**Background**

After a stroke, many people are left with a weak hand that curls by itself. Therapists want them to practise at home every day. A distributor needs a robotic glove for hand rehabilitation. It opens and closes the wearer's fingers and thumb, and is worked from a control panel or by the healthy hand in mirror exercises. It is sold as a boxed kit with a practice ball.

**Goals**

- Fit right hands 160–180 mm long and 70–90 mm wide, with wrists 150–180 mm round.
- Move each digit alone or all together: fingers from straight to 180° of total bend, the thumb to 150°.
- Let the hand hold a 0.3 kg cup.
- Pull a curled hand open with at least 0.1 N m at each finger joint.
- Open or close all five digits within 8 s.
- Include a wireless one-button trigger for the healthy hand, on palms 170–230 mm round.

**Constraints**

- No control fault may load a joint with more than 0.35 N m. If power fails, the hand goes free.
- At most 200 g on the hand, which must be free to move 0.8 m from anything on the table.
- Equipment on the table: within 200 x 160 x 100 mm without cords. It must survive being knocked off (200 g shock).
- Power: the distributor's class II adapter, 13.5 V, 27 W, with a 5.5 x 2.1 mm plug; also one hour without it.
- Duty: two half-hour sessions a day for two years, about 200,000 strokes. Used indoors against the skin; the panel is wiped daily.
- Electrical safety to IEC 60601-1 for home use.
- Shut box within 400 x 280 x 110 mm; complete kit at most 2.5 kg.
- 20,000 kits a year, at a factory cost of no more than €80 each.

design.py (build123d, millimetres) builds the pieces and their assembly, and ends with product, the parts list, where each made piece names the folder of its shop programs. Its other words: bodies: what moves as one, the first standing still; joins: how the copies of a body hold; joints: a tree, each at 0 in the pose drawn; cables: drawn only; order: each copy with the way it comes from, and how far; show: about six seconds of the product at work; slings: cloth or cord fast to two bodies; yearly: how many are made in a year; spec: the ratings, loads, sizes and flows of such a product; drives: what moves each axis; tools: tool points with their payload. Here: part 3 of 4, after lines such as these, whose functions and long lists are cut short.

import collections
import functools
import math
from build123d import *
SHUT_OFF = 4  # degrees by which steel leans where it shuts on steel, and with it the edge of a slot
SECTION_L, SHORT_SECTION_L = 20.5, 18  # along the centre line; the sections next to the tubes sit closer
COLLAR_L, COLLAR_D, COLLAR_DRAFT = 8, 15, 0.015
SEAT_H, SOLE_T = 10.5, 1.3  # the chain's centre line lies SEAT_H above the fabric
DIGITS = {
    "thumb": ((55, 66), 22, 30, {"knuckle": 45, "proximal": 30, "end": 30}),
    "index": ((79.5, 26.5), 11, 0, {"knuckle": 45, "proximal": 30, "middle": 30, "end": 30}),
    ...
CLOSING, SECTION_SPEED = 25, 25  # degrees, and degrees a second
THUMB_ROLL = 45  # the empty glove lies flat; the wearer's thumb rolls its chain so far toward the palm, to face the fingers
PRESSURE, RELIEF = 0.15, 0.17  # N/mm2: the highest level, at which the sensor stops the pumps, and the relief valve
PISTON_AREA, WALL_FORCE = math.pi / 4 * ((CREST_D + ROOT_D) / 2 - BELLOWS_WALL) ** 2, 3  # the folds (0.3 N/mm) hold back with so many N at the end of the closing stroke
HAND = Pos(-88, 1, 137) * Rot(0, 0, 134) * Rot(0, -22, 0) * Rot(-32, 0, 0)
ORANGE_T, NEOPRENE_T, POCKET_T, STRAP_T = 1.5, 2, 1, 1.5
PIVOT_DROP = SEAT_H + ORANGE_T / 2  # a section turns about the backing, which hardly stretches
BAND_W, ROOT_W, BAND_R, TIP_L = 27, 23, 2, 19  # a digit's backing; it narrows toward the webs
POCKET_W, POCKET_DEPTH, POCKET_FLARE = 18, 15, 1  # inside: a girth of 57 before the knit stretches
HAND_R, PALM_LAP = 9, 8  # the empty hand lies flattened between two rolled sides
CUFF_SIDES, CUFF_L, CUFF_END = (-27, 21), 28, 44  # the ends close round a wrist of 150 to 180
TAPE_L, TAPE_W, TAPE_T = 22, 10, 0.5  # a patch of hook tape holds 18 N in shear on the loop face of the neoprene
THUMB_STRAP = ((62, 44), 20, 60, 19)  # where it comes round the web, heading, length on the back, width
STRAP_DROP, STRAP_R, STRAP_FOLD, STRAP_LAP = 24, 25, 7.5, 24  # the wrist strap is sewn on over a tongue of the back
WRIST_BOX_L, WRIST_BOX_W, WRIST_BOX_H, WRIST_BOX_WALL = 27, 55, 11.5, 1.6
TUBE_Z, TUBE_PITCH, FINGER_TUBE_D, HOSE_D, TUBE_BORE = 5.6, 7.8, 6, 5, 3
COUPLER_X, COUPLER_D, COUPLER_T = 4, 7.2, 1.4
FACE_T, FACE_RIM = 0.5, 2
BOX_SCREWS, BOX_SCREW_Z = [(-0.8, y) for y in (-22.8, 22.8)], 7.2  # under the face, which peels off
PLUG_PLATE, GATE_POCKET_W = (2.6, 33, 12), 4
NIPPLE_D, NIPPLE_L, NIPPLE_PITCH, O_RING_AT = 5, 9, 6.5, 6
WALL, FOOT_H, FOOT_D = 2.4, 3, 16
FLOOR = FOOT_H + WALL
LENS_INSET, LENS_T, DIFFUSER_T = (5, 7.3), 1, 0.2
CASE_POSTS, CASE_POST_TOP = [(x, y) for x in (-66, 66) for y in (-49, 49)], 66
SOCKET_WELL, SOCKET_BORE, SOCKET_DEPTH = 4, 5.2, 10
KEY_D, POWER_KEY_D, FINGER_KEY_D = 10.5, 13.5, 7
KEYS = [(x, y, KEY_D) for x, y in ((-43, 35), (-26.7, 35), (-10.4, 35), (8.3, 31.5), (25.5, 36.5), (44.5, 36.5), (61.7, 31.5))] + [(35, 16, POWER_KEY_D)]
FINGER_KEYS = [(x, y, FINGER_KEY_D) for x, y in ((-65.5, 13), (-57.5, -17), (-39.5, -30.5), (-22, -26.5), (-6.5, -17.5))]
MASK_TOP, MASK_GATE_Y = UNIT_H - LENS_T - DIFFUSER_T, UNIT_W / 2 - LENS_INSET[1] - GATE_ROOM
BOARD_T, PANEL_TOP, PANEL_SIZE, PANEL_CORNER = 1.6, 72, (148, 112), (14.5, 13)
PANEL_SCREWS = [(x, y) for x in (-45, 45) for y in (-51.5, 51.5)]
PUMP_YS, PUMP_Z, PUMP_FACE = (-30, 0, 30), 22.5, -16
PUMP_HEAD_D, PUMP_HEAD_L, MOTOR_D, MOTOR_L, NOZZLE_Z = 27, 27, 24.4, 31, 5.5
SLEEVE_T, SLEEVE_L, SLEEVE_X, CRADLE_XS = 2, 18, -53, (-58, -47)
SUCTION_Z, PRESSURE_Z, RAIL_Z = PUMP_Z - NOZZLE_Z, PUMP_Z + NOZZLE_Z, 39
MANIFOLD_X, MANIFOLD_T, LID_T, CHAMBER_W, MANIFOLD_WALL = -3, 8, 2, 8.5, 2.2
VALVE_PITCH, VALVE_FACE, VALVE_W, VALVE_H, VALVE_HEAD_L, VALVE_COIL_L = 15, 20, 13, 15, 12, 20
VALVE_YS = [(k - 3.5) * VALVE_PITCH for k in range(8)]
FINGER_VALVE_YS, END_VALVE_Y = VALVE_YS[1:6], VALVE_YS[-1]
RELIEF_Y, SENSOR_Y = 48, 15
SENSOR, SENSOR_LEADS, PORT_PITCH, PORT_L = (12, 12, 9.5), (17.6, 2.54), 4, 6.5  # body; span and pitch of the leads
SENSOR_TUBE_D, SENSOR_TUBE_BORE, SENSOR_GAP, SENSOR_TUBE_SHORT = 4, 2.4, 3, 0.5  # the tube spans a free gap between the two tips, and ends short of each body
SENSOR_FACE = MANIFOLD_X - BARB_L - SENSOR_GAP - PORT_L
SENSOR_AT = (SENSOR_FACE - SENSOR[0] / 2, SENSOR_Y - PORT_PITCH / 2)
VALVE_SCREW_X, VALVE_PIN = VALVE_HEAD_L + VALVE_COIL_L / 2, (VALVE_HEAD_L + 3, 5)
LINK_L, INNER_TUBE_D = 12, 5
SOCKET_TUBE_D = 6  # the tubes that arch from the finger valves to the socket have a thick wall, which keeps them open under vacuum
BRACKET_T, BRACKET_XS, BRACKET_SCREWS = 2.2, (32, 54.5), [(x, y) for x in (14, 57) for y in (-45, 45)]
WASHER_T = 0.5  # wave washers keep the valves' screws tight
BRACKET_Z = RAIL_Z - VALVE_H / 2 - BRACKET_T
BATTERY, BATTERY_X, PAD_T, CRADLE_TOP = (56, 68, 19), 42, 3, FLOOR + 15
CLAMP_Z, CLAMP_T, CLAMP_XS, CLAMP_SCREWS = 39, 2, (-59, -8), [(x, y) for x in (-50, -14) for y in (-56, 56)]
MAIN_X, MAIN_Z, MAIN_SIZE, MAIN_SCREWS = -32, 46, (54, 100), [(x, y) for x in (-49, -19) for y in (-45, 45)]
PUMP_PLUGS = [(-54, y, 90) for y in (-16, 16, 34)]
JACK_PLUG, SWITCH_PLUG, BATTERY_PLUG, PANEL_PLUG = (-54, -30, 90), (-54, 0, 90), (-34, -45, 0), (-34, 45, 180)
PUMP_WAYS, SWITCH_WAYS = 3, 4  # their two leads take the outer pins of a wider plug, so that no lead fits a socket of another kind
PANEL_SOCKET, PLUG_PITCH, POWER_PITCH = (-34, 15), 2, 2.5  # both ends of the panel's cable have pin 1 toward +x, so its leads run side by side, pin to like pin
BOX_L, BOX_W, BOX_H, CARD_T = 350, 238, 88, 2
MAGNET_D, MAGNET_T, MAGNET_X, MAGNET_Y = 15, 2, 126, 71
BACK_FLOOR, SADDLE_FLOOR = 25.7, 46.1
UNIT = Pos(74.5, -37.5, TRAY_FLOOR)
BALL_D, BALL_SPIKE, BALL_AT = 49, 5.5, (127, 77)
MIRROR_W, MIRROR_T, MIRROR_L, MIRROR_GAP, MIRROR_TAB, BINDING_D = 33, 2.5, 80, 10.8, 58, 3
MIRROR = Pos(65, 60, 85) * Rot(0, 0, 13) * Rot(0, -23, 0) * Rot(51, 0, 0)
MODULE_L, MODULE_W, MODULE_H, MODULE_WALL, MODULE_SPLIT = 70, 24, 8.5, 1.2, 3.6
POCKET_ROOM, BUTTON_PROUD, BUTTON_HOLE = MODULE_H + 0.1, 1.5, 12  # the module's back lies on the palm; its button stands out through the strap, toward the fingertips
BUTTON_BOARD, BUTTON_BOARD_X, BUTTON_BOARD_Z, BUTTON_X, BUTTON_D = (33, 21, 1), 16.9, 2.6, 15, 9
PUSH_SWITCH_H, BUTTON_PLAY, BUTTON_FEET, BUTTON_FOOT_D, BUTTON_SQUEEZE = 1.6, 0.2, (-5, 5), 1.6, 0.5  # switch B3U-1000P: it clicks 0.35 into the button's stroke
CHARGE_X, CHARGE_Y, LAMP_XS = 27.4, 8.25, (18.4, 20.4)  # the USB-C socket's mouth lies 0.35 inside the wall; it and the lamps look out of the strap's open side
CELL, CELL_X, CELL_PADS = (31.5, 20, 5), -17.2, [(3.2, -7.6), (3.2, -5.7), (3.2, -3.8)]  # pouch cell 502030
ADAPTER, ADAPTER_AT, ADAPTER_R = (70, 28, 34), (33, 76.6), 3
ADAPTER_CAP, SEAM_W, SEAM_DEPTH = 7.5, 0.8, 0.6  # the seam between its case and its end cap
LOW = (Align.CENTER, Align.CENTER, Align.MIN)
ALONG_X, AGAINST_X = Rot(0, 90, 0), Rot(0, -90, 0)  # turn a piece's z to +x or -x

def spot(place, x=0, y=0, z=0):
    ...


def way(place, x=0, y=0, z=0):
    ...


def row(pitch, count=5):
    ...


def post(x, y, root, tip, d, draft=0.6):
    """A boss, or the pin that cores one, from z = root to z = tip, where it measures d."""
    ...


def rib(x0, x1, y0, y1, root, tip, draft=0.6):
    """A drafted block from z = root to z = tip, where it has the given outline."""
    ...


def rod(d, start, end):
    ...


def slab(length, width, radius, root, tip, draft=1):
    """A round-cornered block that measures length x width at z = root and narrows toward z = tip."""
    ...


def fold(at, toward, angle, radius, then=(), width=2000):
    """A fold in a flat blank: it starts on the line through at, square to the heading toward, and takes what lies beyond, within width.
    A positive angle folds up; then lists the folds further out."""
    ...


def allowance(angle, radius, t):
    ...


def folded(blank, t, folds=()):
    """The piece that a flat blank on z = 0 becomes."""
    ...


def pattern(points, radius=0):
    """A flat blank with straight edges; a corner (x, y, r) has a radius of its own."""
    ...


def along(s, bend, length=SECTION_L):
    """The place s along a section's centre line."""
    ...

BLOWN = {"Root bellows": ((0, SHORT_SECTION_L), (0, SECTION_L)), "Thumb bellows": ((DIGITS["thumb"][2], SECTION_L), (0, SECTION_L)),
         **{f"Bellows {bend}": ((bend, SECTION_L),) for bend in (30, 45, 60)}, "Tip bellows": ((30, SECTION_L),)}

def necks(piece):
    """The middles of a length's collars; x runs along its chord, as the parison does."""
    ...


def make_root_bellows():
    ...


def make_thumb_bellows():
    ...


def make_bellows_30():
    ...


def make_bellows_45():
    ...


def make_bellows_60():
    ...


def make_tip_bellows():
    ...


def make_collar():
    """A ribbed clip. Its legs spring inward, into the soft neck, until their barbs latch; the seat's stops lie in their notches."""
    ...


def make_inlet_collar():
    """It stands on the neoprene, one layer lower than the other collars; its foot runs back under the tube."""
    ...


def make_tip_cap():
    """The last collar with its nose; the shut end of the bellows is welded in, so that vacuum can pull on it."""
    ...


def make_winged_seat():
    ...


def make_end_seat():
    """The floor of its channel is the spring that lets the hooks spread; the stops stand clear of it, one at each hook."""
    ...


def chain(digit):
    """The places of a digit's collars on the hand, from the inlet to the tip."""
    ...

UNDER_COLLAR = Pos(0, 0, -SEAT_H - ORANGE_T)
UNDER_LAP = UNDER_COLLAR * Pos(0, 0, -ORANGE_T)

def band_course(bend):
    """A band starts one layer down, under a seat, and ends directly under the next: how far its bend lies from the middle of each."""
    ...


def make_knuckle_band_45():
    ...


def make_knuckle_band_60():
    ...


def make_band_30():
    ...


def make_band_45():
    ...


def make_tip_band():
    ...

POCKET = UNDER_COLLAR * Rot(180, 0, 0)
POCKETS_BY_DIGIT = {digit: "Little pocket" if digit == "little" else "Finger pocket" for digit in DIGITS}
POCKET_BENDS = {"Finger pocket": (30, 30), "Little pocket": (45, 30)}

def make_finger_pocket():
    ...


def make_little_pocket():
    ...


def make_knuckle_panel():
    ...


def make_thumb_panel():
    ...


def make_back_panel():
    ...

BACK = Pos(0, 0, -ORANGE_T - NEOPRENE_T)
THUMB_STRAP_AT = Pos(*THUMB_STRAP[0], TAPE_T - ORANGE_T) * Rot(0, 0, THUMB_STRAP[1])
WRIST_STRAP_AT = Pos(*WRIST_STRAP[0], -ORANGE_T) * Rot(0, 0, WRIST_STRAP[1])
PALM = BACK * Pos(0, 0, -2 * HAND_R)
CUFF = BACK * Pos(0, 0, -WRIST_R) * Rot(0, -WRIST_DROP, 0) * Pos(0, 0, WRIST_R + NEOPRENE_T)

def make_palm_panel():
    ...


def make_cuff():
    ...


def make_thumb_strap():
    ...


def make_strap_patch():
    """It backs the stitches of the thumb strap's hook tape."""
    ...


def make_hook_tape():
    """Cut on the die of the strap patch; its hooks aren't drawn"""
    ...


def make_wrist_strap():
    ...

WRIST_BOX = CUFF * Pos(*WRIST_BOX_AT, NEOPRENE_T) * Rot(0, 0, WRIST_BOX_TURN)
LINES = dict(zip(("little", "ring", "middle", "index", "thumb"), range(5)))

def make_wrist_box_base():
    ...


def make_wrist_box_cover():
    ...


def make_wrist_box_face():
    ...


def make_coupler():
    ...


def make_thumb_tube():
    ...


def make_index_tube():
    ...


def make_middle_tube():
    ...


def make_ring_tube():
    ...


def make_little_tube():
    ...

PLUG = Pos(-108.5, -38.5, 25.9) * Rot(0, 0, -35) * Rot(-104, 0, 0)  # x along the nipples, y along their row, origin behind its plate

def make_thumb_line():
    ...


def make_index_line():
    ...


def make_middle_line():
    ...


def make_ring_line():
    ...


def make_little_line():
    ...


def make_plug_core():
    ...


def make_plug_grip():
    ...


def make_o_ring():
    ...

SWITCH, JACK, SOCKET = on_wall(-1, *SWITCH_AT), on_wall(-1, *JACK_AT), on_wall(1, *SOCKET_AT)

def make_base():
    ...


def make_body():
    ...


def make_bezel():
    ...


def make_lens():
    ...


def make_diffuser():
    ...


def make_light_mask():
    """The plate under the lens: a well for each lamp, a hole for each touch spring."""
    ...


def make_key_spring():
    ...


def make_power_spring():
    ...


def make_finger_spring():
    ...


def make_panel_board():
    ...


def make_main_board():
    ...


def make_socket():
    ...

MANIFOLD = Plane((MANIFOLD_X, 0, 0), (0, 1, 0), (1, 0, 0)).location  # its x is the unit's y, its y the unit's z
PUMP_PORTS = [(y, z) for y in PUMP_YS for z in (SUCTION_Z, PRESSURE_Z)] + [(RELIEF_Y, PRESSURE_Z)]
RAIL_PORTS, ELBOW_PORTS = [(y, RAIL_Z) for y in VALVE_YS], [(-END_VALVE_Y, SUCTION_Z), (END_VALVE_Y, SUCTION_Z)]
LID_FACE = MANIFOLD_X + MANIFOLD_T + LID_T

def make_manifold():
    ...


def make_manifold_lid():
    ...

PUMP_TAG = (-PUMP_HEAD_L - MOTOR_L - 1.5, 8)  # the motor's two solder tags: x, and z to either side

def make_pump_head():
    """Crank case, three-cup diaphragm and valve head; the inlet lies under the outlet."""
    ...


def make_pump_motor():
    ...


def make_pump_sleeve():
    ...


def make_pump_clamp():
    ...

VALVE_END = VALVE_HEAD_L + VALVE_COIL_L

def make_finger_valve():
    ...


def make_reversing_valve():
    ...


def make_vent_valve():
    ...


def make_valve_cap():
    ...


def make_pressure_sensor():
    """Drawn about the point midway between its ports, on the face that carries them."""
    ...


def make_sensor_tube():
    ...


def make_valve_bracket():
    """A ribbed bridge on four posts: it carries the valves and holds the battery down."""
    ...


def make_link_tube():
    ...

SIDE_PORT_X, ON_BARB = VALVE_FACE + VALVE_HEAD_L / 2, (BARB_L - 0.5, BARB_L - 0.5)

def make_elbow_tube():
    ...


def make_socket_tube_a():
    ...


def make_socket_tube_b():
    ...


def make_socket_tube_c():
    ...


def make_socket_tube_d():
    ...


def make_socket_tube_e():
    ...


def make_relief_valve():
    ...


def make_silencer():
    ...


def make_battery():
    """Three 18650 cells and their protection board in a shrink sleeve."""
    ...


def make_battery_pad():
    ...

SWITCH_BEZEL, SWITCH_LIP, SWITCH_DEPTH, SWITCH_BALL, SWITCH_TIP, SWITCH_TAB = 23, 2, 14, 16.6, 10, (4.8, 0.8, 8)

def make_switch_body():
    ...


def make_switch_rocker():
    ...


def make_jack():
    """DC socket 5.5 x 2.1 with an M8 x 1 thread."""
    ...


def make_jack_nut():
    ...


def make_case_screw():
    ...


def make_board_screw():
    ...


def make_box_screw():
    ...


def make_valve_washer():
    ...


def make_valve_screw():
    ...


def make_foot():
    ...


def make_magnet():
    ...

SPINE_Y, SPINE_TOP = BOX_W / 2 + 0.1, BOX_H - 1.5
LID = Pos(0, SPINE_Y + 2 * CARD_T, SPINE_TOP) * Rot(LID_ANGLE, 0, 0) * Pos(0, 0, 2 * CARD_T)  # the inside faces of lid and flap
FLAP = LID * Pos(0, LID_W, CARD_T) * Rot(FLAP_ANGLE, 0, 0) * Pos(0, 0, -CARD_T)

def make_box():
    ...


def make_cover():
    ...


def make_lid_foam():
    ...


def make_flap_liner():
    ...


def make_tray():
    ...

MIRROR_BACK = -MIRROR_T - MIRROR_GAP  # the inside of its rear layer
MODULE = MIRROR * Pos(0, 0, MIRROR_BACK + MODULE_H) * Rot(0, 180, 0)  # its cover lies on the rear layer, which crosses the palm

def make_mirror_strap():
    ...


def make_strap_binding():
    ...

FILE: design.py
def module_pocket_blank():
    """A patch sewn over the module along both sides, cut back at socket and lamps, with a flap tucked down at each end"""
    t = r = 0.8
    top, turn, wall = MODULE_W / 2 + 0.2 - r, allowance(90, r, t), POCKET_ROOM + t - 2 * (r + t)
    y, x, end = top + 2 * turn + wall + 2.2, MODULE_L / 2 - 3, MODULE_L / 2 + 0.2 - r
    flap = end + turn + wall
    half = lambda to: [(flap, top - 2), (to, top - 2), (to, y), (-x, y), (-x, top - 2), (-flap, top - 2)]
    sides = [fold((0, s * top), s * 90, -90, r, [fold((0, s * (top + turn + wall)), s * 90, 90, r)]) for s in (1, -1)]
    return pattern([(-u, v) for u, v in half(LAMP_XS[0] - 4)] + [(u, -v) for u, v in half(x)]), t, sides + [fold((s * end, 0), 90 - s * 90, -90, r) for s in (1, -1)]


def make_module_pocket():
    return folded(*module_pocket_blank())


BUTTON_PINS = [(BUTTON_BOARD_X + x, -7.8) for x in (-9.5, 13.5)]
BUTTON_TOP = BUTTON_BOARD_Z + BUTTON_BOARD[2]


def module_shell(outside):
    far = 0 if outside < MODULE_SPLIT else -1
    with BuildPart() as room:
        add(slab(MODULE_L - 2 * MODULE_WALL, MODULE_W - 2 * MODULE_WALL, 1.2, MODULE_SPLIT, outside - math.copysign(MODULE_WALL, outside - MODULE_SPLIT)))
        fillet(room.edges().group_by(Axis.Z)[far], MODULE_WALL / 2)
    with BuildPart() as shell:
        add(slab(MODULE_L, MODULE_W, 2.4, MODULE_SPLIT, outside))
        fillet(shell.edges().group_by(Axis.Z)[far], 1)
        add(room.part, mode=Mode.SUBTRACT)
    return shell.part


def module_notches():
    """For the USB-C socket, and the lamps' window."""
    return [rib(x0, x1, MODULE_W / 2 - 2, MODULE_W / 2 + 1, MODULE_SPLIT, BUTTON_TOP + 3.5, SHUT_OFF) for x0, x1 in ((CHARGE_X - 4.7, CHARGE_X + 4.7), (LAMP_XS[0] - 1.5, LAMP_XS[1] + 0.4))]


def make_module_base():
    with BuildPart() as base:
        add(module_shell(0))
        for at in BUTTON_PINS:
            add([post(*at, 1, BUTTON_BOARD_Z, 3.2), post(*at, BUTTON_BOARD_Z, BUTTON_TOP + 1.6, 1.4)])
        add([post(BUTTON_X, 0, 1, BUTTON_BOARD_Z, 2.4), post(CHARGE_X, CHARGE_Y, 1, BUTTON_BOARD_Z, 2.4)])  # under the button and the socket
    return base.part


def make_module_cover():
    with BuildPart() as cover:
        add(module_shell(MODULE_H))
        add([post(*at, MODULE_H - 1, BUTTON_TOP, 3.4) for at in BUTTON_PINS])
        add([post(*at, BUTTON_TOP, BUTTON_TOP + 2.4, 1.65) for at in BUTTON_PINS], mode=Mode.SUBTRACT)
        add(rod(BUTTON_D - 0.2, (BUTTON_X, 0, MODULE_H - 2), (BUTTON_X, 0, MODULE_H)), mode=Mode.SUBTRACT)
        add(module_notches(), mode=Mode.SUBTRACT)
    return cover.part


def make_button():
    """Two feet on the board press its rim under the cover; under a fingertip's 3 N they give, and the stem comes down on the switch."""
    rim, stem, crown = MODULE_H - MODULE_WALL, BUTTON_TOP + PUSH_SWITCH_H + BUTTON_PLAY, MODULE_H + MIRROR_T + BUTTON_PROUD
    with BuildPart() as button:
        with BuildSketch(Plane.XZ):
            r = BUTTON_D / 2
            Polygon((0, stem), (1.3, stem), (1.5, MODULE_H - 0.6), (r - 1, MODULE_H - 0.6), (r - 0.9, rim - 0.7), (r + 1.6, rim - 0.7), (r + 1.6, rim), (r, rim), (r - 0.3, crown - 0.8), (r - 1.2, crown - 0.2), (0, crown), align=None)
        revolve(axis=Axis.Z)
        add([post(0, y, rim - 0.5, BUTTON_TOP - BUTTON_SQUEEZE, BUTTON_FOOT_D, 3) for y in BUTTON_FEET])
    return button.part


def make_button_board():
    with BuildPart() as board:
        with BuildSketch():
            with Locations((BUTTON_BOARD_X, 0)):
                RectangleRounded(*BUTTON_BOARD[:2], 1.5)
        extrude(amount=BUTTON_BOARD[2])
        with Locations(*BUTTON_PINS):
            Hole(0.8)
    return board.part


def make_cell():
    with BuildPart() as cell:
        Box(*CELL, align=LOW)
        fillet(cell.edges().filter_by(Axis.X), 0.3 * CELL[2])
    return cell.part


# ================================================================ bought accessories
SPIKES = 130


def make_ball():
    with BuildPart() as ball:
        Sphere(BALL_D / 2)
        golden = 180 * (3 - math.sqrt(5))
        with Locations(*[Rot(0, 0, golden * k + 20) * Rot(0, math.degrees(math.acos(1 - 2 * (k + 0.5) / SPIKES)), 0) * Pos(0, 0, BALL_D / 2 - 0.5) for k in range(SPIKES)]):
            Cone(2.4, 0.6, BALL_SPIKE + 0.5, align=LOW)
    return ball.part


def make_adapter():
    length, depth, height = ADAPTER
    with BuildPart() as adapter:
        Box(*ADAPTER, align=LOW)
        fillet(adapter.edges(), ADAPTER_R)
        with BuildSketch(Plane.YZ.offset(ADAPTER_CAP - length / 2)), Locations((0, height / 2)):
            Rectangle(depth + 2, height + 2)
            RectangleRounded(depth - 2 * SEAM_DEPTH, height - 2 * SEAM_DEPTH, ADAPTER_R - SEAM_DEPTH, mode=Mode.SUBTRACT)
        extrude(amount=SEAM_W, mode=Mode.SUBTRACT)
        add(Solid.make_cone(3.8, 2.6, 9, Plane((length / 2, 0, height / 2), z_dir=(1, 0, 0))))
        with Locations(*[(-20 + x, depth / 2 + 8, height / 2) for x in (-6.35, 6.35)]):  # NEMA 1-15 blades
            Box(1.5, 16, 6.35)
    return adapter.part


def make_dc_plug():
    """Barrel plug 5.5 x 2.1"""
    with BuildPart() as plug:
        Cylinder(4.5, 20, align=LOW)
        fillet(plug.edges().filter_by(GeomType.CIRCLE), 1)
        add(rod(5.5, (0, 0, 20), (0, 0, 29.5)) - rod(2.1, (0, 0, 20), (0, 0, 29.5)))
    return plug.part


def usb_plug(grip, shell):
    with BuildPart() as plug:
        with Locations((grip[0] / 2, 0, 0)):
            Box(*grip, align=LOW)
        fillet(plug.edges().filter_by(Axis.X), 0.3 * grip[2])
        with Locations((grip[0] + shell[0] / 2, 0, grip[2] / 2)):
            Box(*shell)
            Box(shell[0], shell[1] - 0.8, shell[2] - 0.8, mode=Mode.SUBTRACT)
    return plug.part


def make_usb_a_plug():
    return usb_plug((16, 15, 7), (12, 12, 4.5))


def make_usb_c_plug():
    return usb_plug((14, 11, 6), (6.65, 8.25, 2.4))


# ================================================================ the digits, laid out link by link
PLACES = collections.defaultdict(list)
BODIES, JOINS, JOINTS, SLINGS, DRIVES, TOOLS, AIRWAYS = {"frame": ["Cover-1"]}, [], [], [], [], [], []
BAND_STEPS, SEAT_STEPS, POCKET_STEPS, CHAIN_STEPS, LINK_FACES = [], [], [], [], []


def xyz(point):
    return [round(v, 3) for v in point]


def step(copies, direction, travel=30):
    return {"put": [copies] if isinstance(copies, str) else copies, "from": xyz(direction), "travel": travel}


def names(piece, count, first=1):
    return [f"{piece}-{n}" for n in range(first, first + count)]


def lay(piece, place, body):
    PLACES[piece].append(HAND * place)
    copy = f"{piece}-{len(PLACES[piece])}"
    BODIES.setdefault(body, []).append(copy)
    return copy


for digit, (_, _, side, curl) in DIGITS.items():
    collars, bodies, band = chain(digit), ["frame"], "Thumb panel-1" if side else "Knuckle panel-1"
    inlet, held = lay("Inlet collar", collars[0], "frame"), lay("End seat", collars[0] * Pos(0, 0, -ORANGE_T) * Rot(0, 0, 180), "frame")
    piece, body = ("Thumb bellows", "thumb root") if side else ("Root bellows", "frame")
    section = lay(piece, collars[0] * Rot(-90 * bool(side), 0, 0) * necks(piece)[0].inverse(), body)
    JOINS += [[held, "Back panel-1", "sew"], [inlet, held, "snap"], [inlet, f"{digit.title()} tube-1", "press"], [section, inlet, "weld"]]
    SEAT_STEPS.append(step(held, way(HAND, 0, 0, 1), 15))
    on_mandrel, off_mandrel, bands = [{"put": [section]}], [step(inlet, way(HAND * collars[0], -1))], []
    if side:
        place = HAND * collars[1] * Pos(COLLAR_L / 2, 0, 0)
        JOINTS.append({"name": "roll", "type": "hinge", "on": "frame", "moves": body, "at": xyz(spot(place, SECTION_L / 2)), "axis": xyz(way(place, -1)), "range": [0, THUMB_ROLL], "flexes": section, "holds_by": "hand"})
        SLINGS.append([band, "frame", body])
        BODIES[body].append(band)
    bodies += ["frame", body, *(f"{digit} {joint} link" for joint in curl)]
    for k, place in enumerate(collars[1:], 1):
        body, last, outward = bodies[k], k == len(collars) - 1, way(HAND * place, 0, 0, 1)
        if k > 2:
            (joint, bend), behind, start = list(curl.items())[k - 3], section, collars[k - 1]
            name, piece, middle = f"{digit} {joint}", "Tip bellows" if last else f"Bellows {bend}", HAND * start * Pos(COLLAR_L / 2, 0, 0) * along(SECTION_L / 2, bend)
            section = lay(piece, start * necks(piece)[0].inverse(), body)
            bands.append(lay("Tip band" if last else f"Knuckle band {bend}" if k == 3 else f"Band {bend}", start * UNDER_LAP, body))
            JOINS += [[section, behind, "weld"], [bands[-1], band, "sew"]]
            band = bands[-1]
            on_mandrel.append(step(section, way(HAND * start, 1)))
            BAND_STEPS.append(step(band, way(HAND * start, 1)))
            SLINGS.append([band, bodies[k - 1], body])
            JOINTS.append({"name": name, "type": "hinge", "on": bodies[k - 1], "moves": body, "at": xyz(spot(middle, 0, 0, -PIVOT_DROP)), "axis": xyz(way(middle, 0, 1)), "range": [-bend, CLOSING], "flexes": section})
            rated, peak = (round((pressure * PISTON_AREA - WALL_FORCE) * PIVOT_DROP / 1000, 2) for pressure in (PRESSURE, RELIEF))
            DRIVES.append({"joint": name, "by": [behind, section], "rated": rated, "peak": peak, "speed": SECTION_SPEED})
            LINK_FACES.append((body, HAND * place * Pos(0, 0, -SEAT_H), -band_course(bend)[1], last))
        outer, holder = lay("End seat" if last else "Winged seat", place, body), lay("Tip cap" if last else "Collar", place, body)
        JOINS += [[outer, band, "sew"], [holder, outer, "snap"], [holder, section, "weld" if last else "snap"]]
        SEAT_STEPS.append(step(outer, outward, 15))
        off_mandrel.append(step(holder, way(HAND * place, 1) if last else outward, 20))
    tip = collars[-1]
    stall = lay(POCKETS_BY_DIGIT[digit], tip * POCKET, body)
    JOINS += [[stall, band, "sew"] for band in bands[-2:]]
    SLINGS.append([stall, bodies[-2], body])
    POCKET_STEPS.append(step(stall, way(HAND * collars[-2], 0, 0, -1), 10))
    CHAIN_STEPS += [{"group": f"{digit} chain", "steps": on_mandrel + off_mandrel}, step(f"@{digit} chain", way(HAND * collars[2] * Rot(0, max(45, sum(curl.values()) - 87), 0), 0, 0, 1), 90)]
    TOOLS.append({"on": outer, "at": xyz(spot(HAND * tip * UNDER_COLLAR, TIP_L / 2, 0, -POCKET_DEPTH / 3)), "payload_kg": 0.3 if digit == "thumb" else 0.1})
    AIRWAYS.append({"of": "air", "bar": 10 * PRESSURE, "in": xyz(spot(PLUG, PLUG_PLATE[0] + NIPPLE_L - 1, row(NIPPLE_PITCH)[LINES[digit]])), "out": xyz(spot(HAND * collars[-1], 2)), "bore": 1.5})

# ================================================================ places of the other pieces
FLIP = Rot(180, 0, 0)
PUMPS = [UNIT * Pos(PUMP_FACE, y, PUMP_Z) for y in PUMP_YS]
VALVES = [UNIT * Pos(VALVE_FACE, y, RAIL_Z) for y in VALVE_YS]
LINKS = [UNIT * Pos((PUMP_FACE + MANIFOLD_X) / 2, y, z) * ALONG_X for y, z in PUMP_PORTS] + [UNIT * Pos((LID_FACE + VALVE_FACE) / 2, y, z) * ALONG_X for y, z in RAIL_PORTS]
PATCH_AT = THUMB_STRAP_AT * Pos(19 - THUMB_STRAP[2], 1.2) * Rot(0, 0, 5)
WRIST_TAB = WRIST_STRAP_AT * Pos(-STRAP_FOLD, 0, -STRAP_R) * Rot(0, -STRAP_DROP, 0) * Pos(0, 0, STRAP_R)
TAPES = [  # under the thumb strap, the wrist strap, the cuff's outer end and the mirror strap's tab
    HAND * PATCH_AT * Pos(0, 0, -TAPE_T),
    HAND * WRIST_TAB * Pos(-11, 0, -TAPE_T),
    *[HAND * CUFF * Pos(-CUFF_L / 2 - 2, sum(CUFF_SIDES) / 2 + y, -2 * HAND_R - NEOPRENE_T - TAPE_T) for y in row(TAPE_W + 0.5, 3)],
    *[MIRROR * Pos(MIRROR_L / 2 - MIRROR_TAB + x, 0, -TAPE_T) * Rot(0, 0, 90) for x in (12, 23)],
]
CATCH_Z = SPINE_TOP - MAGNET_Y  # where the flap's magnets come to lie when the lid is shut
DC_PLUG, USB_A, USB_C = Pos(60, 98, BACK_FLOOR + 4.5) * AGAINST_X, Pos(78, 44, SADDLE_FLOOR) * Rot(0, 0, 180), Pos(104, 42, SADDLE_FLOOR)

if __name__ == "__main__":
    root_bellows, thumb_bellows, tip_bellows = make_root_bellows(), make_thumb_bellows(), make_tip_bellows()
    bellows_30, bellows_45, bellows_60, inlet_collar, tip_cap = make_bellows_30(), make_bellows_45(), make_bellows_60(), make_inlet_collar(), make_tip_cap()
    collar, winged_seat, end_seat, coupler, o_ring, valve_cap = make_collar(), make_winged_seat(), make_end_seat(), make_coupler(), make_o_ring(), make_valve_cap()
    knuckle_band_45, knuckle_band_60, band_30, band_45, tip_band = make_knuckle_band_45(), make_knuckle_band_60(), make_band_30(), make_band_45(), make_tip_band()
    finger_pocket, little_pocket, hook_tape, magnet, foot = make_finger_pocket(), make_little_pocket(), make_hook_tape(), make_magnet(), make_foot()
    key_spring, finger_spring, link_tube, elbow_tube = make_key_spring(), make_finger_spring(), make_link_tube(), make_elbow_tube()
    pump_head, pump_motor, pump_sleeve, finger_valve, reversing_valve = make_pump_head(), make_pump_motor(), make_pump_sleeve(), make_finger_valve(), make_reversing_valve()
    case_screw, board_screw, valve_screw, valve_washer = make_case_screw(), make_board_screw(), make_valve_screw(), make_valve_washer()
    assembly = Compound(children=[
        Pos(0, 0, 0) * make_cover(),  # Cover-1
        Pos(0, 0, CARD_T) * make_box(),  # Box-1
        LID * make_lid_foam(),  # Lid foam-1
        FLAP * make_flap_liner(),  # Flap liner-1
        *[place * magnet for x in (-MAGNET_X, MAGNET_X) for place in (FLAP * Pos(x, MAGNET_Y), Pos(x, CARD_T - BOX_W / 2, CATCH_Z) * Rot(-90, 0, 0))],  # Magnet
        Pos(0, 0, 0) * make_tray(),  # Tray-1
        HAND * BACK * make_back_panel(),  # Back panel-1
        HAND * PALM * make_palm_panel(),  # Palm panel-1
        HAND * CUFF * make_cuff(),  # Cuff-1
        HAND * Pos(0, 0, -ORANGE_T) * make_knuckle_panel(),  # Knuckle panel-1
        HAND * Pos(0, 0, -ORANGE_T) * make_thumb_panel(),  # Thumb panel-1
        HAND * THUMB_STRAP_AT * make_thumb_strap(),  # Thumb strap-1
        HAND * PATCH_AT * Pos(0, 0, STRAP_T) * make_strap_patch(),  # Strap patch-1
        *[place * hook_tape for place in TAPES],  # Hook tape
        HAND * WRIST_STRAP_AT * make_wrist_strap(),  # Wrist strap-1
        *[place * inlet_collar for place in PLACES["Inlet collar"]],  # Inlet collar
        *[place * winged_seat for place in PLACES["Winged seat"]],  # Winged seat
        *[place * end_seat for place in PLACES["End seat"]],  # End seat
        *[place * collar for place in PLACES["Collar"]],  # Collar
        *[place * tip_cap for place in PLACES["Tip cap"]],  # Tip cap
        *[place * root_bellows for place in PLACES["Root bellows"]],  # Root bellows
        *[place * thumb_bellows for place in PLACES["Thumb bellows"]],  # Thumb bellows
        *[place * bellows_30 for place in PLACES["Bellows 30"]],  # Bellows 30
        *[place * bellows_45 for place in PLACES["Bellows 45"]],  # Bellows 45
        *[place * bellows_60 for place in PLACES["Bellows 60"]],  # Bellows 60
        *[place * tip_bellows for place in PLACES["Tip bellows"]],  # Tip bellows
        *[place * knuckle_band_45 for place in PLACES["Knuckle band 45"]],  # Knuckle band 45
        *[place * knuckle_band_60 for place in PLACES["Knuckle band 60"]],  # Knuckle band 60
        *[place * band_30 for place in PLACES["Band 30"]],  # Band 30
        *[place * band_45 for place in PLACES["Band 45"]],  # Band 45
        *[place * tip_band for place in PLACES["Tip band"]],  # Tip band
        *[place * finger_pocket for place in PLACES["Finger pocket"]],  # Finger pocket
        *[place * little_pocket for place in PLACES["Little pocket"]],  # Little pocket
        HAND * WRIST_BOX * make_wrist_box_base(),  # Wrist box base-1
        HAND * WRIST_BOX * make_wrist_box_cover(),  # Wrist box cover-1
        *[HAND * WRIST_BOX * Pos(*at, BOX_SCREW_Z) * make_box_screw() for at in BOX_SCREWS],  # Box screw
        HAND * WRIST_BOX * Pos(0, 0, WRIST_BOX_H - FACE_T) * make_wrist_box_face(),  # Wrist box face-1
        *[HAND * WRIST_BOX * Pos(COUPLER_X, y, TUBE_Z) * ALONG_X * coupler for y in row(TUBE_PITCH)],  # Coupler
        HAND * make_thumb_tube(),  # Thumb tube-1
        HAND * make_index_tube(),  # Index tube-1
        HAND * make_middle_tube(),  # Middle tube-1
        HAND * make_ring_tube(),  # Ring tube-1
        HAND * make_little_tube(),  # Little tube-1
        Pos(0, 0, 0) * make_thumb_line(),  # Thumb line-1
        Pos(0, 0, 0) * make_index_line(),  # Index line-1
        Pos(0, 0, 0) * make_middle_line(),  # Middle line-1
        Pos(0, 0, 0) * make_ring_line(),  # Ring line-1
        Pos(0, 0, 0) * make_little_line(),  # Little line-1
        PLUG * make_plug_core(),  # Plug core-1
        PLUG * make_plug_grip(),  # Plug grip-1
        *[PLUG * Pos(PLUG_PLATE[0] + O_RING_AT, y) * ALONG_X * o_ring for y in row(NIPPLE_PITCH)],  # O-ring
        UNIT * make_base(),  # Base-1
        UNIT * make_body(),  # Body-1
        UNIT * make_bezel(),  # Bezel-1
        *[UNIT * Pos(*at, FOOT_H) * foot for at in CASE_POSTS],  # Foot
        UNIT * Pos(0, 0, MASK_TOP + DIFFUSER_T) * make_lens(),  # Lens-1
        UNIT * Pos(0, 0, MASK_TOP) * make_diffuser(),  # Diffuser-1
        UNIT * make_light_mask(),  # Light mask-1
        UNIT * Pos(0, 0, PANEL_TOP - BOARD_T) * make_panel_board(),  # Panel board-1
        *[UNIT * Pos(x, y, PANEL_TOP) * key_spring for x, y, _ in KEYS[:-1]],  # Key spring
        UNIT * Pos(*KEYS[-1][:2], PANEL_TOP) * make_power_spring(),  # Power spring-1
        *[UNIT * Pos(x, y, PANEL_TOP) * finger_spring for x, y, _ in FINGER_KEYS],  # Finger spring
        UNIT * Pos(0, 0, MAIN_Z) * make_main_board(),  # Main board-1
        *[UNIT * place * board_screw for place in [Pos(*at, MAIN_Z + BOARD_T) for at in MAIN_SCREWS] + [Pos(*at, PANEL_TOP - BOARD_T) * FLIP for at in PANEL_SCREWS]],  # Board screw
        *[UNIT * place * case_screw for place in [Pos(*at, CASE_POST_TOP - 2) * FLIP for at in CASE_POSTS] + [Pos(*at, CLAMP_Z + CLAMP_T) for at in CLAMP_SCREWS] + [Pos(*at, BRACKET_Z + BRACKET_T) for at in BRACKET_SCREWS]],  # Case screw
        UNIT * SOCKET * make_socket(),  # Socket-1
        UNIT * SWITCH * make_switch_body(),  # Switch body-1
        UNIT * SWITCH * make_switch_rocker(),  # Switch rocker-1
        UNIT * JACK * make_jack(),  # Jack-1
        UNIT * JACK * Pos(0, 0, -WALL) * FLIP * make_jack_nut(),  # Jack nut-1
        *[place * pump_head for place in PUMPS],  # Pump head
        *[place * pump_motor for place in PUMPS],  # Pump motor
        *[UNIT * Pos(SLEEVE_X, y, PUMP_Z) * Rot(90, 0, 0) * Rot(0, 0, 90) * Pos(0, 0, -MOTOR_D / 2 - SLEEVE_T) * pump_sleeve for y in PUMP_YS],  # Pump sleeve
        UNIT * make_pump_clamp(),  # Pump clamp-1
        UNIT * MANIFOLD * make_manifold(),  # Manifold-1
        UNIT * MANIFOLD * Pos(0, 0, MANIFOLD_T) * make_manifold_lid(),  # Manifold lid-1
        *[place * link_tube for place in LINKS],  # Link tube
        *[UNIT * Pos(0, y, 0) * elbow_tube for y in (-END_VALVE_Y, END_VALVE_Y)],  # Elbow tube
        UNIT * make_socket_tube_a(),  # Socket tube A-1
        UNIT * make_socket_tube_b(),  # Socket tube B-1
        UNIT * make_socket_tube_c(),  # Socket tube C-1
        UNIT * make_socket_tube_d(),  # Socket tube D-1
        UNIT * make_socket_tube_e(),  # Socket tube E-1
        UNIT * Pos(PUMP_FACE, RELIEF_Y, PRESSURE_Z) * ALONG_X * make_relief_valve(),  # Relief valve-1
        UNIT * Pos(SENSOR_FACE, SENSOR_AT[1], RAIL_Z) * make_pressure_sensor(),  # Pressure sensor-1
        UNIT * Pos((SENSOR_FACE + MANIFOLD_X) / 2, SENSOR_Y, RAIL_Z) * ALONG_X * make_sensor_tube(),  # Sensor tube-1
        *[place * finger_valve for place in VALVES[1:-2]],  # Finger valve
        VALVES[-2] * make_vent_valve(),  # Vent valve-1
        *[place * Pos(VALVE_END + 0.3, 0, 0) * ALONG_X * valve_cap for place in VALVES[1:-1]],  # Valve cap
        *[place * reversing_valve for place in (VALVES[0], VALVES[-1])],  # Reversing valve
        VALVES[-1] * Pos(VALVE_END + 0.3, 0, 0) * ALONG_X * make_silencer(),  # Silencer-1
        UNIT * make_valve_bracket(),  # Valve bracket-1
        *[UNIT * Pos(VALVE_FACE + VALVE_SCREW_X, y, BRACKET_Z - WASHER_T) * valve_washer for y in VALVE_YS],  # Valve washer
        *[UNIT * Pos(VALVE_FACE + VALVE_SCREW_X, y, BRACKET_Z - WASHER_T) * FLIP * valve_screw for y in VALVE_YS],  # Valve screw
        UNIT * Pos(BATTERY_X, 0, FLOOR) * make_battery(),  # Battery-1
        UNIT * Pos(BATTERY_X, 0, FLOOR + BATTERY[2]) * make_battery_pad(),  # Battery pad-1
        MIRROR * make_mirror_strap(),  # Mirror strap-1
        MIRROR * make_strap_binding(),  # Strap binding-1
        MIRROR * Pos(0, 0, MIRROR_BACK + POCKET_ROOM) * make_module_pocket(),  # Module pocket-1
        MODULE * make_module_base(),  # Module base-1
        MODULE * make_module_cover(),  # Module cover-1
        MODULE * Pos(BUTTON_X, 0) * make_button(),  # Button-1
        MODULE * Pos(0, 0, BUTTON_BOARD_Z) * make_button_board(),  # Button board-1
        MODULE * Pos(CELL_X, 0, MODULE_WALL) * make_cell(),  # Cell-1
        Pos(*BALL_AT, BACK_FLOOR + BALL_D / 2 + BALL_SPIKE) * make_ball(),  # Ball-1
        Pos(*ADAPTER_AT, BACK_FLOOR) * make_adapter(),  # Adapter-1
        DC_PLUG * make_dc_plug(),  # DC plug-1
        USB_A * make_usb_a_plug(),  # USB-A plug-1
        USB_C * make_usb_c_plug(),  # USB-C plug-1
    ])


# ================================================================ product
def made(name, material, finish, **more):
    return {name: {"folder": name.lower().replace(" ", "_"), "material": material, "finish": finish, **more}}


def bought(name, what, material, finish, **more):
    return {name: {"bought": what, "material": material, "finish": finish, **more}}


BLACK, ORANGE, BLACK_CLOTH, ORANGE_CLOTH = "#232427 plastic", "#e0701c plastic", "#1b1b1d fabric", "#f5861a fabric"
PUMP, SWITCH_NAME = "diaphragm air pump 370, 12 V 0.35 A, 2 L/min, +200 / -80 kPa", "round rocker switch, hole 20, on-off, 6 A 250 V"
VALVE = {"what": "solenoid air valve 3/2, 12 V 0.08 A, orifice 1.2, -90 to +200 kPa", "material": "mild steel S235", "finish": "zinc steel", "grams": 19,
         "threads": [{"male": False, "d": 2, "pitch": 0.4, "from": [VALVE_SCREW_X, 0, -VALVE_H / 2], "to": [VALVE_SCREW_X, 0, 4 - VALVE_H / 2]}]}
FINGER_TUBES, HOSE = [f"{digit.title()} tube" for digit in LINES], [f"{digit.title()} line" for digit in LINES]
SOCKET_TUBES = [f"Socket tube {letter}" for letter in "ABCDE"]
PIECES = [
    made("Cover", "card", "#4a4846 card"), made("Box", "card", "#1e50c8 card"), made("Lid foam", "foam", "#5e5b56 foam"), made("Flap liner", "card", "#101214 card"),
    made("Tray", "PS", "#3a3a3b plastic"), {"Magnet": {"bought": "MAGNET 15x2", "finish": "#25272a paint"}},

    *[made(name, "fabric", BLACK_CLOTH) for name in ("Back panel", "Palm panel", "Cuff", "Wrist strap", "Mirror strap", "Module pocket")],
    made("Hook tape", "fabric", BLACK_CLOTH, folder="strap_patch"),
    *[made(name, "fabric", ORANGE_CLOTH) for name in ("Knuckle panel", "Thumb panel", "Thumb strap", "Strap patch", "Knuckle band 45", "Knuckle band 60", "Band 30", "Band 45", "Tip band", *POCKET_BENDS)],
    made("Collar", "PA6", BLACK, flexible=True), *[made(name, "PA6", BLACK) for name in ("Winged seat", "End seat")],
    *[made(name, "LDPE", BLACK, flexible=True) for name in BLOWN],
    *[made(name, "HDPE", BLACK) for name in ("Inlet collar", "Tip cap")],
    *[made(name, "ABS", BLACK) for name in ("Wrist box base", "Wrist box cover", "Plug core", "Plug grip", "Base", "Bezel", "Module base", "Module cover")], made("Socket", "PC", BLACK),
    *[made(name, "ABS", "#d8d8d4 plastic") for name in ("Pump clamp", "Manifold", "Manifold lid", "Valve bracket")],
    made("Wrist box face", "PET", "#8a4416 plastic"), made("Coupler", "acetal (POM)", "white plastic"), made("Body", "ABS", ORANGE),
    made("Lens", "PC", "clear"), made("Diffuser", "PET", "clear"), made("Light mask", "ABS", "#38393d plastic"), made("Button", "silicone", "#e8e8e4 rubber"),
    made("Panel board", "FR4", "black plastic"), made("Main board", "FR4", "green plastic"), made("Button board", "FR4", "green plastic"),
    made("Pump sleeve", "foam", "black foam"), made("Battery pad", "foam", "black foam"),
    *[bought(name, "silicone tube 3 x 6, 70 Shore A, black", "silicone", "black rubber", tube=FINGER_TUBE_D) for name in FINGER_TUBES],
    *[bought(name, "five-line ribbon hose, TPU, 5 x (3 x 5), 1.1 m", "TPU", BLACK, tube=HOSE_D) for name in HOSE],
    *[bought(name, "silicone tube 3 x 5, 70 Shore A", "silicone", "#e6e6e0 rubber", tube=INNER_TUBE_D) for name in ("Link tube", "Elbow tube")],
    *[bought(name, "silicone tube 3 x 6, 70 Shore A", "silicone", "#e6e6e0 rubber", tube=SOCKET_TUBE_D) for name in SOCKET_TUBES],
    bought("Sensor tube", "silicone tube 2.4 x 4, 70 Shore A", "silicone", "#e6e6e0 rubber", tube=SENSOR_TUBE_D),
    bought("Strap binding", "elastic binding cord 3 mm", "fabric", BLACK_CLOTH),
    *[bought(name, f"touch spring {d}, free length 9, tinned", "spring steel", "nickel", grams=0.3) for name, d in (("Key spring", KEY_D), ("Power spring", POWER_KEY_D), ("Finger spring", FINGER_KEY_D))],
    bought("Pump head", PUMP, "ABS", "white plastic", grams=16), bought("Pump motor", PUMP, "mild steel S235", "zinc steel", grams=46),
    *[bought(name, **{**VALVE, "what": f"{VALVE['what']}, {kind}"}) for name, kind in (("Finger valve", "normally open"), ("Vent valve", "normally open, as vent"), ("Reversing valve", "normally closed, side port down"))],
    bought("Valve cap", "silicone sealing cap 3", "silicone", "#e6e6e0 rubber"), bought("Pressure sensor", "pressure sensor XGZP6899D, -100 to +200 kPa, I2C", "PPS-GF40", "black plastic", grams=1),
    bought("Relief valve", "air relief valve 170 kPa, barb 3", "acetal (POM)", "white plastic", grams=1.5), bought("Silencer", "push-on air silencer 3, sintered PE", "HDPE", "white plastic", grams=0.2),
    bought("Battery", "lithium-ion battery pack 3S 18650, 11.1 V, 2600 mAh, with protection board and thermistor, leads", "PVC", "#2060c0 plastic", grams=150),
    bought("Cell", "lithium polymer pouch cell 502030, 3.7 V, 250 mAh, with protection board and thermistor, leads", "aluminium 3003-H14", "aluminium", grams=6.5),
    bought("Switch body", SWITCH_NAME, "PA6", "black plastic", grams=4.1), bought("Switch rocker", SWITCH_NAME, "PC", "black plastic", grams=1.6),
    bought("Ball", "spiky massage ball 60, hollow, soft", "TPE", "#1e9ae6 plastic", grams=32),
    bought("Adapter", "plug-in power adapter 100-240 V to 13.5 V 2 A, class II", "PC", "black plastic", grams=110), bought("DC plug", "DC plug 5.5 x 2.1, moulded on its cord", "PVC", "black plastic", grams=5),
    bought("USB-A plug", "USB-A plug, moulded on its cord", "PVC", "white plastic", grams=5), bought("USB-C plug", "USB-C plug, moulded on its cord", "PVC", "white plastic", grams=2),
    {"O-ring": {"bought": "ORING 3.5x1"}, "Foot": {"bought": "FOOT 16x3"}, "Jack": {"bought": "JACK 5.5x2.1"}, "Jack nut": {"bought": "ISO4035 M8x1"}, "Valve screw": {"bought": "ISO7045 M2x5"},
     "Case screw": {"bought": "TAPPING 2.9x9.5"}, "Board screw": {"bought": "TAPPING 2.2x6.5"}, "Box screw": {"bought": "TAPPING 2.2x6.5"}, "Valve washer": {"bought": "DIN137 M2"}},
]

FINGER_TUBE_COPIES, HOSE_COPIES, SOCKET_TUBE_COPIES = ([f"{name}-1" for name in group] for group in (FINGER_TUBES, HOSE, SOCKET_TUBES))
VALVE_COPIES = ["Reversing valve-1", *names("Finger valve", 5), "Vent valve-1", "Reversing valve-2"]
PUMP_LINKS, VALVE_LINKS = names("Link tube", len(PUMP_PORTS)), names("Link tube", len(VALVES), len(PUMP_PORTS) + 1)
SPRINGS = [*names("Key spring", 7), "Power spring-1", *names("Finger spring", 5)]
JOINS += [
    *[[copy, "Cover-1", "glue"] for copy in ("Box-1", "Lid foam-1", "Flap liner-1", "Magnet-1", "Magnet-3")], ["Magnet-2", "Box-1", "glue"], ["Magnet-4", "Box-1", "glue"], ["Tray-1", "Box-1", "rests"],
    *[[copy, "Back panel-1", "sew"] for copy in ("Palm panel-1", "Cuff-1", "Knuckle panel-1", "Thumb panel-1", "Wrist strap-1")], ["Thumb strap-1", "Palm panel-1", "sew"], ["Strap patch-1", "Thumb strap-1", "sew"],
    *[[tape, f"{name}-1", "sew"] for tape, name in zip(names("Hook tape", len(TAPES)), ("Thumb strap", "Wrist strap", *["Cuff"] * 3, *["Mirror strap"] * 2))],
    ["Wrist box base-1", "Cuff-1", "sew"], ["Wrist box face-1", "Wrist box cover-1", "glue"],
    *[[tube, coupler, "press"] for group in (FINGER_TUBE_COPIES, HOSE_COPIES) for tube, coupler in zip(group, names("Coupler", 5))],
    *[[line, "Plug core-1", "press"] for line in HOSE_COPIES], ["Plug grip-1", "Plug core-1", "glue"],
    *[[copy, "Base-1", "glue"] for copy in names("Foot", 4)], *[[copy, "Tray-1", "rests"] for copy in names("Foot", 4)],
    ["Light mask-1", "Bezel-1", "glue"], ["Lens-1", "Diffuser-1", "glue"], ["Diffuser-1", "Light mask-1", "glue"], *[[copy, "Panel board-1", "solder"] for copy in SPRINGS],
    ["Socket-1", "Body-1", "glue"], ["Switch body-1", "Body-1", "snap"], ["Manifold lid-1", "Manifold-1", "weld"], ["Battery pad-1", "Battery-1", "glue"],
    *[[f"Pump sleeve-{n}", f"Pump motor-{n}", "glue"] for n in (1, 2, 3)],
    *[[tube, end, "press"] for tube, part in zip(PUMP_LINKS, [*(f"Pump head-{n}" for n in (1, 1, 2, 2, 3, 3)), "Relief valve-1"]) for end in (part, "Manifold-1")],
    *[["Sensor tube-1", end, "press"] for end in ("Pressure sensor-1", "Manifold-1")],
    *[[tube, end, "press"] for tube, part in zip([*VALVE_LINKS, *names("Elbow tube", 2)], VALVE_COPIES + names("Reversing valve", 2)) for end in (part, "Manifold lid-1")],
    *[[tube, end, "press"] for tube, part in zip(SOCKET_TUBE_COPIES, names("Finger valve", 5)) for end in (part, "Socket-1")], ["Silencer-1", "Reversing valve-2", "press"],
    *[[cap, part, "press"] for cap, part in zip(names("Valve cap", 6), VALVE_COPIES[1:-1])], ["Pressure sensor-1", "Main board-1", "solder"],
    ["Strap binding-1", "Mirror strap-1", "sew"], ["Module pocket-1", "Mirror strap-1", "sew"], ["Module cover-1", "Module base-1", "weld"], ["Button-1", "Module cover-1", "press"], ["Cell-1", "Module base-1", "glue"],
    *[[copy, "Tray-1", "rests"] for copy in ("Ball-1", "Adapter-1", "DC plug-1", "USB-A plug-1", "USB-C plug-1")],
    ["Strap binding-1", "Tray-1", "rests"], ["Strap binding-1", "Ball-1", "rests"], ["Mirror strap-1", "Adapter-1", "rests"],
]
BODIES["rocker"] = ["Switch rocker-1"]
JOINTS.append({"name": "switch", "type": "hinge", "on": "frame", "moves": "rocker", "at": xyz(spot(UNIT * SWITCH)), "axis": xyz(way(SWITCH, -1)), "range": [0, 2 * SWITCH_TIP], "holds_by": ["Switch rocker-1", "Switch body-1"]})

UP, DOWN, RIGHT, LEFT = (0, 0, 1), (0, 0, -1), (1, 0, 0), (-1, 0, 0)
OUT_OF_HAND, OUT_OF_BOX, OUT_OF_MODULE = way(HAND, 0, 0, 1), way(HAND * WRIST_BOX, 0, 0, 1), way(MODULE, 0, 0, 1)
threaded = lambda copies: [{"put": [copy], "in_place": "threaded"} for copy in copies]
UNIT_STEPS = [
    {"put": ["Base-1"]}, step("Battery-1", UP, 70), step("Battery pad-1", UP, 50),
    {"group": "air block", "steps": [
        {"put": ["Manifold-1"]}, step("Manifold lid-1", RIGHT), step([*PUMP_LINKS, "Sensor tube-1"], LEFT), step(VALVE_LINKS, RIGHT),
        *[s for n in (1, 2, 3) for s in (step([f"Pump head-{n}", f"Pump motor-{n}"], LEFT, 80), step(f"Pump sleeve-{n}", LEFT, 40))], step("Relief valve-1", LEFT, 70),
        *[step(copy, RIGHT, 20) for copy in VALVE_COPIES], step(["Silencer-1", *names("Valve cap", 6)], RIGHT),
        step("Valve bracket-1", DOWN, 40), step(names("Valve washer", len(VALVES)), DOWN), step(names("Valve screw", len(VALVES)), DOWN), *threaded(names("Elbow tube", 2)), step("Pump clamp-1", UP, 50),
        {"group": "controller", "steps": [{"put": ["Main board-1"]}, step("Pressure sensor-1", DOWN)]}, {"put": ["@controller"], "path": [[SENSOR_TUBE_SHORT - PORT_L, 0, 0], [0, 0, 30]]}, step(names("Board screw", 4), UP)]},
    step("@air block", UP, 70), step(names("Case screw", 8, 5), UP, 50),
    {"group": "wall", "steps": [{"put": ["Body-1"]}, step("Socket-1", RIGHT), step(["Switch body-1", "Switch rocker-1"], way(SWITCH, 0, 0, 1)), step("Jack-1", way(JACK, 0, 0, 1)), {"put": ["Jack nut-1"], "path": [xyz(way(JACK, 0, 0, -15)), [0, 0, 40]]}]},
    step("@wall", UP, 70), *threaded(SOCKET_TUBE_COPIES),
    {"group": "top", "steps": [
        {"put": ["Bezel-1"]}, step("Light mask-1", UP), step("Diffuser-1", UP), step("Lens-1", UP),
        {"group": "panel", "steps": [{"put": ["Panel board-1"]}, step(SPRINGS, UP)]}, step("@panel", DOWN), step(names("Board screw", 4, 5), DOWN)]},
    step("@top", UP), step(names("Case screw", 4), DOWN, 90), step(names("Foot", 4), DOWN),
]
GLOVE_STEPS = [
    # The back of the glove is sewn first, flat and open underneath, so that the arms of tacker and button sewer reach every lap and seat
    {"put": ["Back panel-1"]}, *[step(f"{name}-1", OUT_OF_HAND, 40) for name in ("Knuckle panel", "Thumb panel", "Wrist strap")], step("Hook tape-2", way(HAND * WRIST_TAB, -1)), *BAND_STEPS, *SEAT_STEPS,
    # Then the pockets are overlocked on along their rims; the palm closes the hand, and the cuff goes on with the wrist box's base
    *POCKET_STEPS, {"put": ["Palm panel-1"], "path": [xyz(way(HAND, 0, 0, 5)), xyz(way(HAND, -45, -3)), xyz(way(HAND, 0, 0, -40))]},
    step("Thumb strap-1", way(HAND * THUMB_STRAP_AT, 1), 80), step("Strap patch-1", way(HAND * THUMB_STRAP_AT, -1), 60), step("Hook tape-1", way(HAND * THUMB_STRAP_AT, -1), 60),
    {"group": "cuff", "steps": [{"put": ["Cuff-1"]}, step(names("Hook tape", 3, 3), way(HAND * CUFF, -1), 40), step("Wrist box base-1", OUT_OF_BOX, 60)]}, step("@cuff", way(HAND * CUFF, -1), 60),
    # No needle comes near an air-tight piece
    *CHAIN_STEPS, step(names("Coupler", 5), OUT_OF_BOX, 60), *threaded(FINGER_TUBE_COPIES),
    {"put": HOSE_COPIES, "in_place": "wound"}, step("Wrist box cover-1", OUT_OF_BOX, 60), step(names("Box screw", 2), OUT_OF_BOX), step("Wrist box face-1", OUT_OF_BOX, 60),
    # The grip is pushed back along the hose, so that the lines' ends stand free when the core goes in
    {"put": ["Plug grip-1"], "path": [xyz(way(PLUG, 30)), [0, 0, 60]]}, {"put": ["Plug core-1"], "path": [xyz(way(PLUG, 12)), [0, 0, 60]], "aside": {"Plug grip-1": xyz(way(PLUG, -9))}},
    {"put": names("O-ring", 5), "path": [xyz(way(PLUG, 6)), [0, 0, 60]]},
]
STRAP_STEPS = [
    {"put": ["Mirror strap-1"]}, step(names("Hook tape", 2, 6), way(MIRROR, 0, 1), 40),
    *threaded(["Strap binding-1"]),  # the binding is fed along the edge as it is sewn on
    {"group": "module", "steps": [{"put": ["Module base-1"]}, step(["Cell-1", "Button board-1"], OUT_OF_MODULE), {"group": "module top", "steps": [{"put": ["Module cover-1"]}, step("Button-1", -OUT_OF_MODULE)]}, step("@module top", OUT_OF_MODULE)]},
    {"put": ["@module"], "path": [xyz(OUT_OF_MODULE * (MODULE_H - MIRROR_GAP)), xyz(way(MIRROR, 0, 50))]}, step("Module pocket-1", way(MIRROR, 0, 1), 50),
]
ORDER = [
    {"put": ["Cover-1"]}, step("Box-1", UP, 100), step("Lid foam-1", (0, -1, 0), 60), step("Flap liner-1", way(FLAP, 0, 0, 1)), step(["Magnet-1", "Magnet-3"], way(FLAP, 0, 0, 1)),
    {"put": ["Magnet-2", "Magnet-4"], "path": [[0, 10, 0], [0, 0, 100]]}, step("Tray-1", UP, 100),
    {"group": "pump unit", "steps": UNIT_STEPS}, step("@pump unit", UP, 100), step(["Adapter-1", "Ball-1", "DC plug-1", "USB-A plug-1", "USB-C plug-1"], UP, 100),
    {"group": "strap", "steps": STRAP_STEPS}, step("@strap", UP, 100), {"group": "glove", "steps": GLOVE_STEPS}, step("@glove", UP, 120),
]


GRASP, PINCH, THUMB_ALONE = 0.7, 0.25, 0.55
AIRWAYS += [{"of": "air", "bar": 10 * PRESSURE, "in": xyz(spot(UNIT, *start)), "out": xyz(spot(UNIT, *end)), "bore": 1.5} for start, end in [
    *[((PUMP_FACE + 1, PUMP_YS[1], z), (SIDE_PORT_X, y, RAIL_Z - VALVE_W / 2)) for z, y in ((SUCTION_Z, -END_VALVE_Y), (PRESSURE_Z, END_VALVE_Y))],
    ((VALVE_FACE - 1, END_VALVE_Y, RAIL_Z), (VALVE_FACE - 1, FINGER_VALVE_YS[2], RAIL_Z)),
    *[((SIDE_PORT_X, y, RAIL_Z + VALVE_W / 2), spot(SOCKET, x, 0, -SOCKET_WELL - SOCKET_DEPTH + 1)) for y, x in zip(FINGER_VALVE_YS, row(NIPPLE_PITCH))]]]
AIRWAYS.append({"of": "air", "bar": 10 * PRESSURE, "in": xyz(spot(UNIT, VALVE_FACE - 1, END_VALVE_Y, RAIL_Z)), "out": xyz(spot(UNIT, SENSOR_FACE + 1, SENSOR_Y, RAIL_Z)), "bore": 0.8})  # no air flows to the sensor


def pose(share, digits=DIGITS):
    """Each axis of these digits at a share of its travel from straight."""
    return {j["name"]: round(j["range"][0] + share * (j["range"][1] - j["range"][0])) for j in JOINTS if j["name"].split()[0] in digits}


def cable(d, finish, place, *stations, body="frame"):
    """Stations are (point, direction) in the coordinates of place."""
    return {"d": d, "finish": finish, "through": [[body, xyz(spot(place, *point)), xyz(way(place, *direction).normalized())] for point, direction in stations]}


def pin(plug, k, count=2):
    """Where lead k enters a plug on the main board."""
    pitch = POWER_PITCH if plug in (JACK_PLUG, SWITCH_PLUG, BATTERY_PLUG) else PLUG_PITCH
    spread = PUMP_WAYS - 1 if plug in PUMP_PLUGS else SWITCH_WAYS - 1 if plug == SWITCH_PLUG else 1
    return tuple(spot(Pos(*plug[:2], PLUG_TOP) * Rot(0, 0, plug[2]), row(spread * pitch, count)[k]))


def lead(k, plug, *stations, count=2):
    return cable(WIRE_D, LEAD_COLOURS[k], UNIT, *stations, (pin(plug, k, count), DOWN))


LOOP_Z = PANEL_TOP - BOARD_T - 6.5
WIRE_D, PLUG_TOP, ARCH_Z, AWAY, NEAR = 1.3, MAIN_Z + BOARD_T + 4, 61, (0, 1, 0), (0, -1, 0)
LEAD_COLOURS = ["red plastic", "black plastic", "yellow plastic", "white plastic", "blue plastic", "green plastic", "grey plastic"]
TAG_X, PIN_X, PIN_Z = PUMP_FACE + PUMP_TAG[0] - 1, VALVE_FACE + VALVE_PIN[0], RAIL_Z + VALVE_H / 2 + 2
on = lambda place, *point: tuple(spot(place, *point))
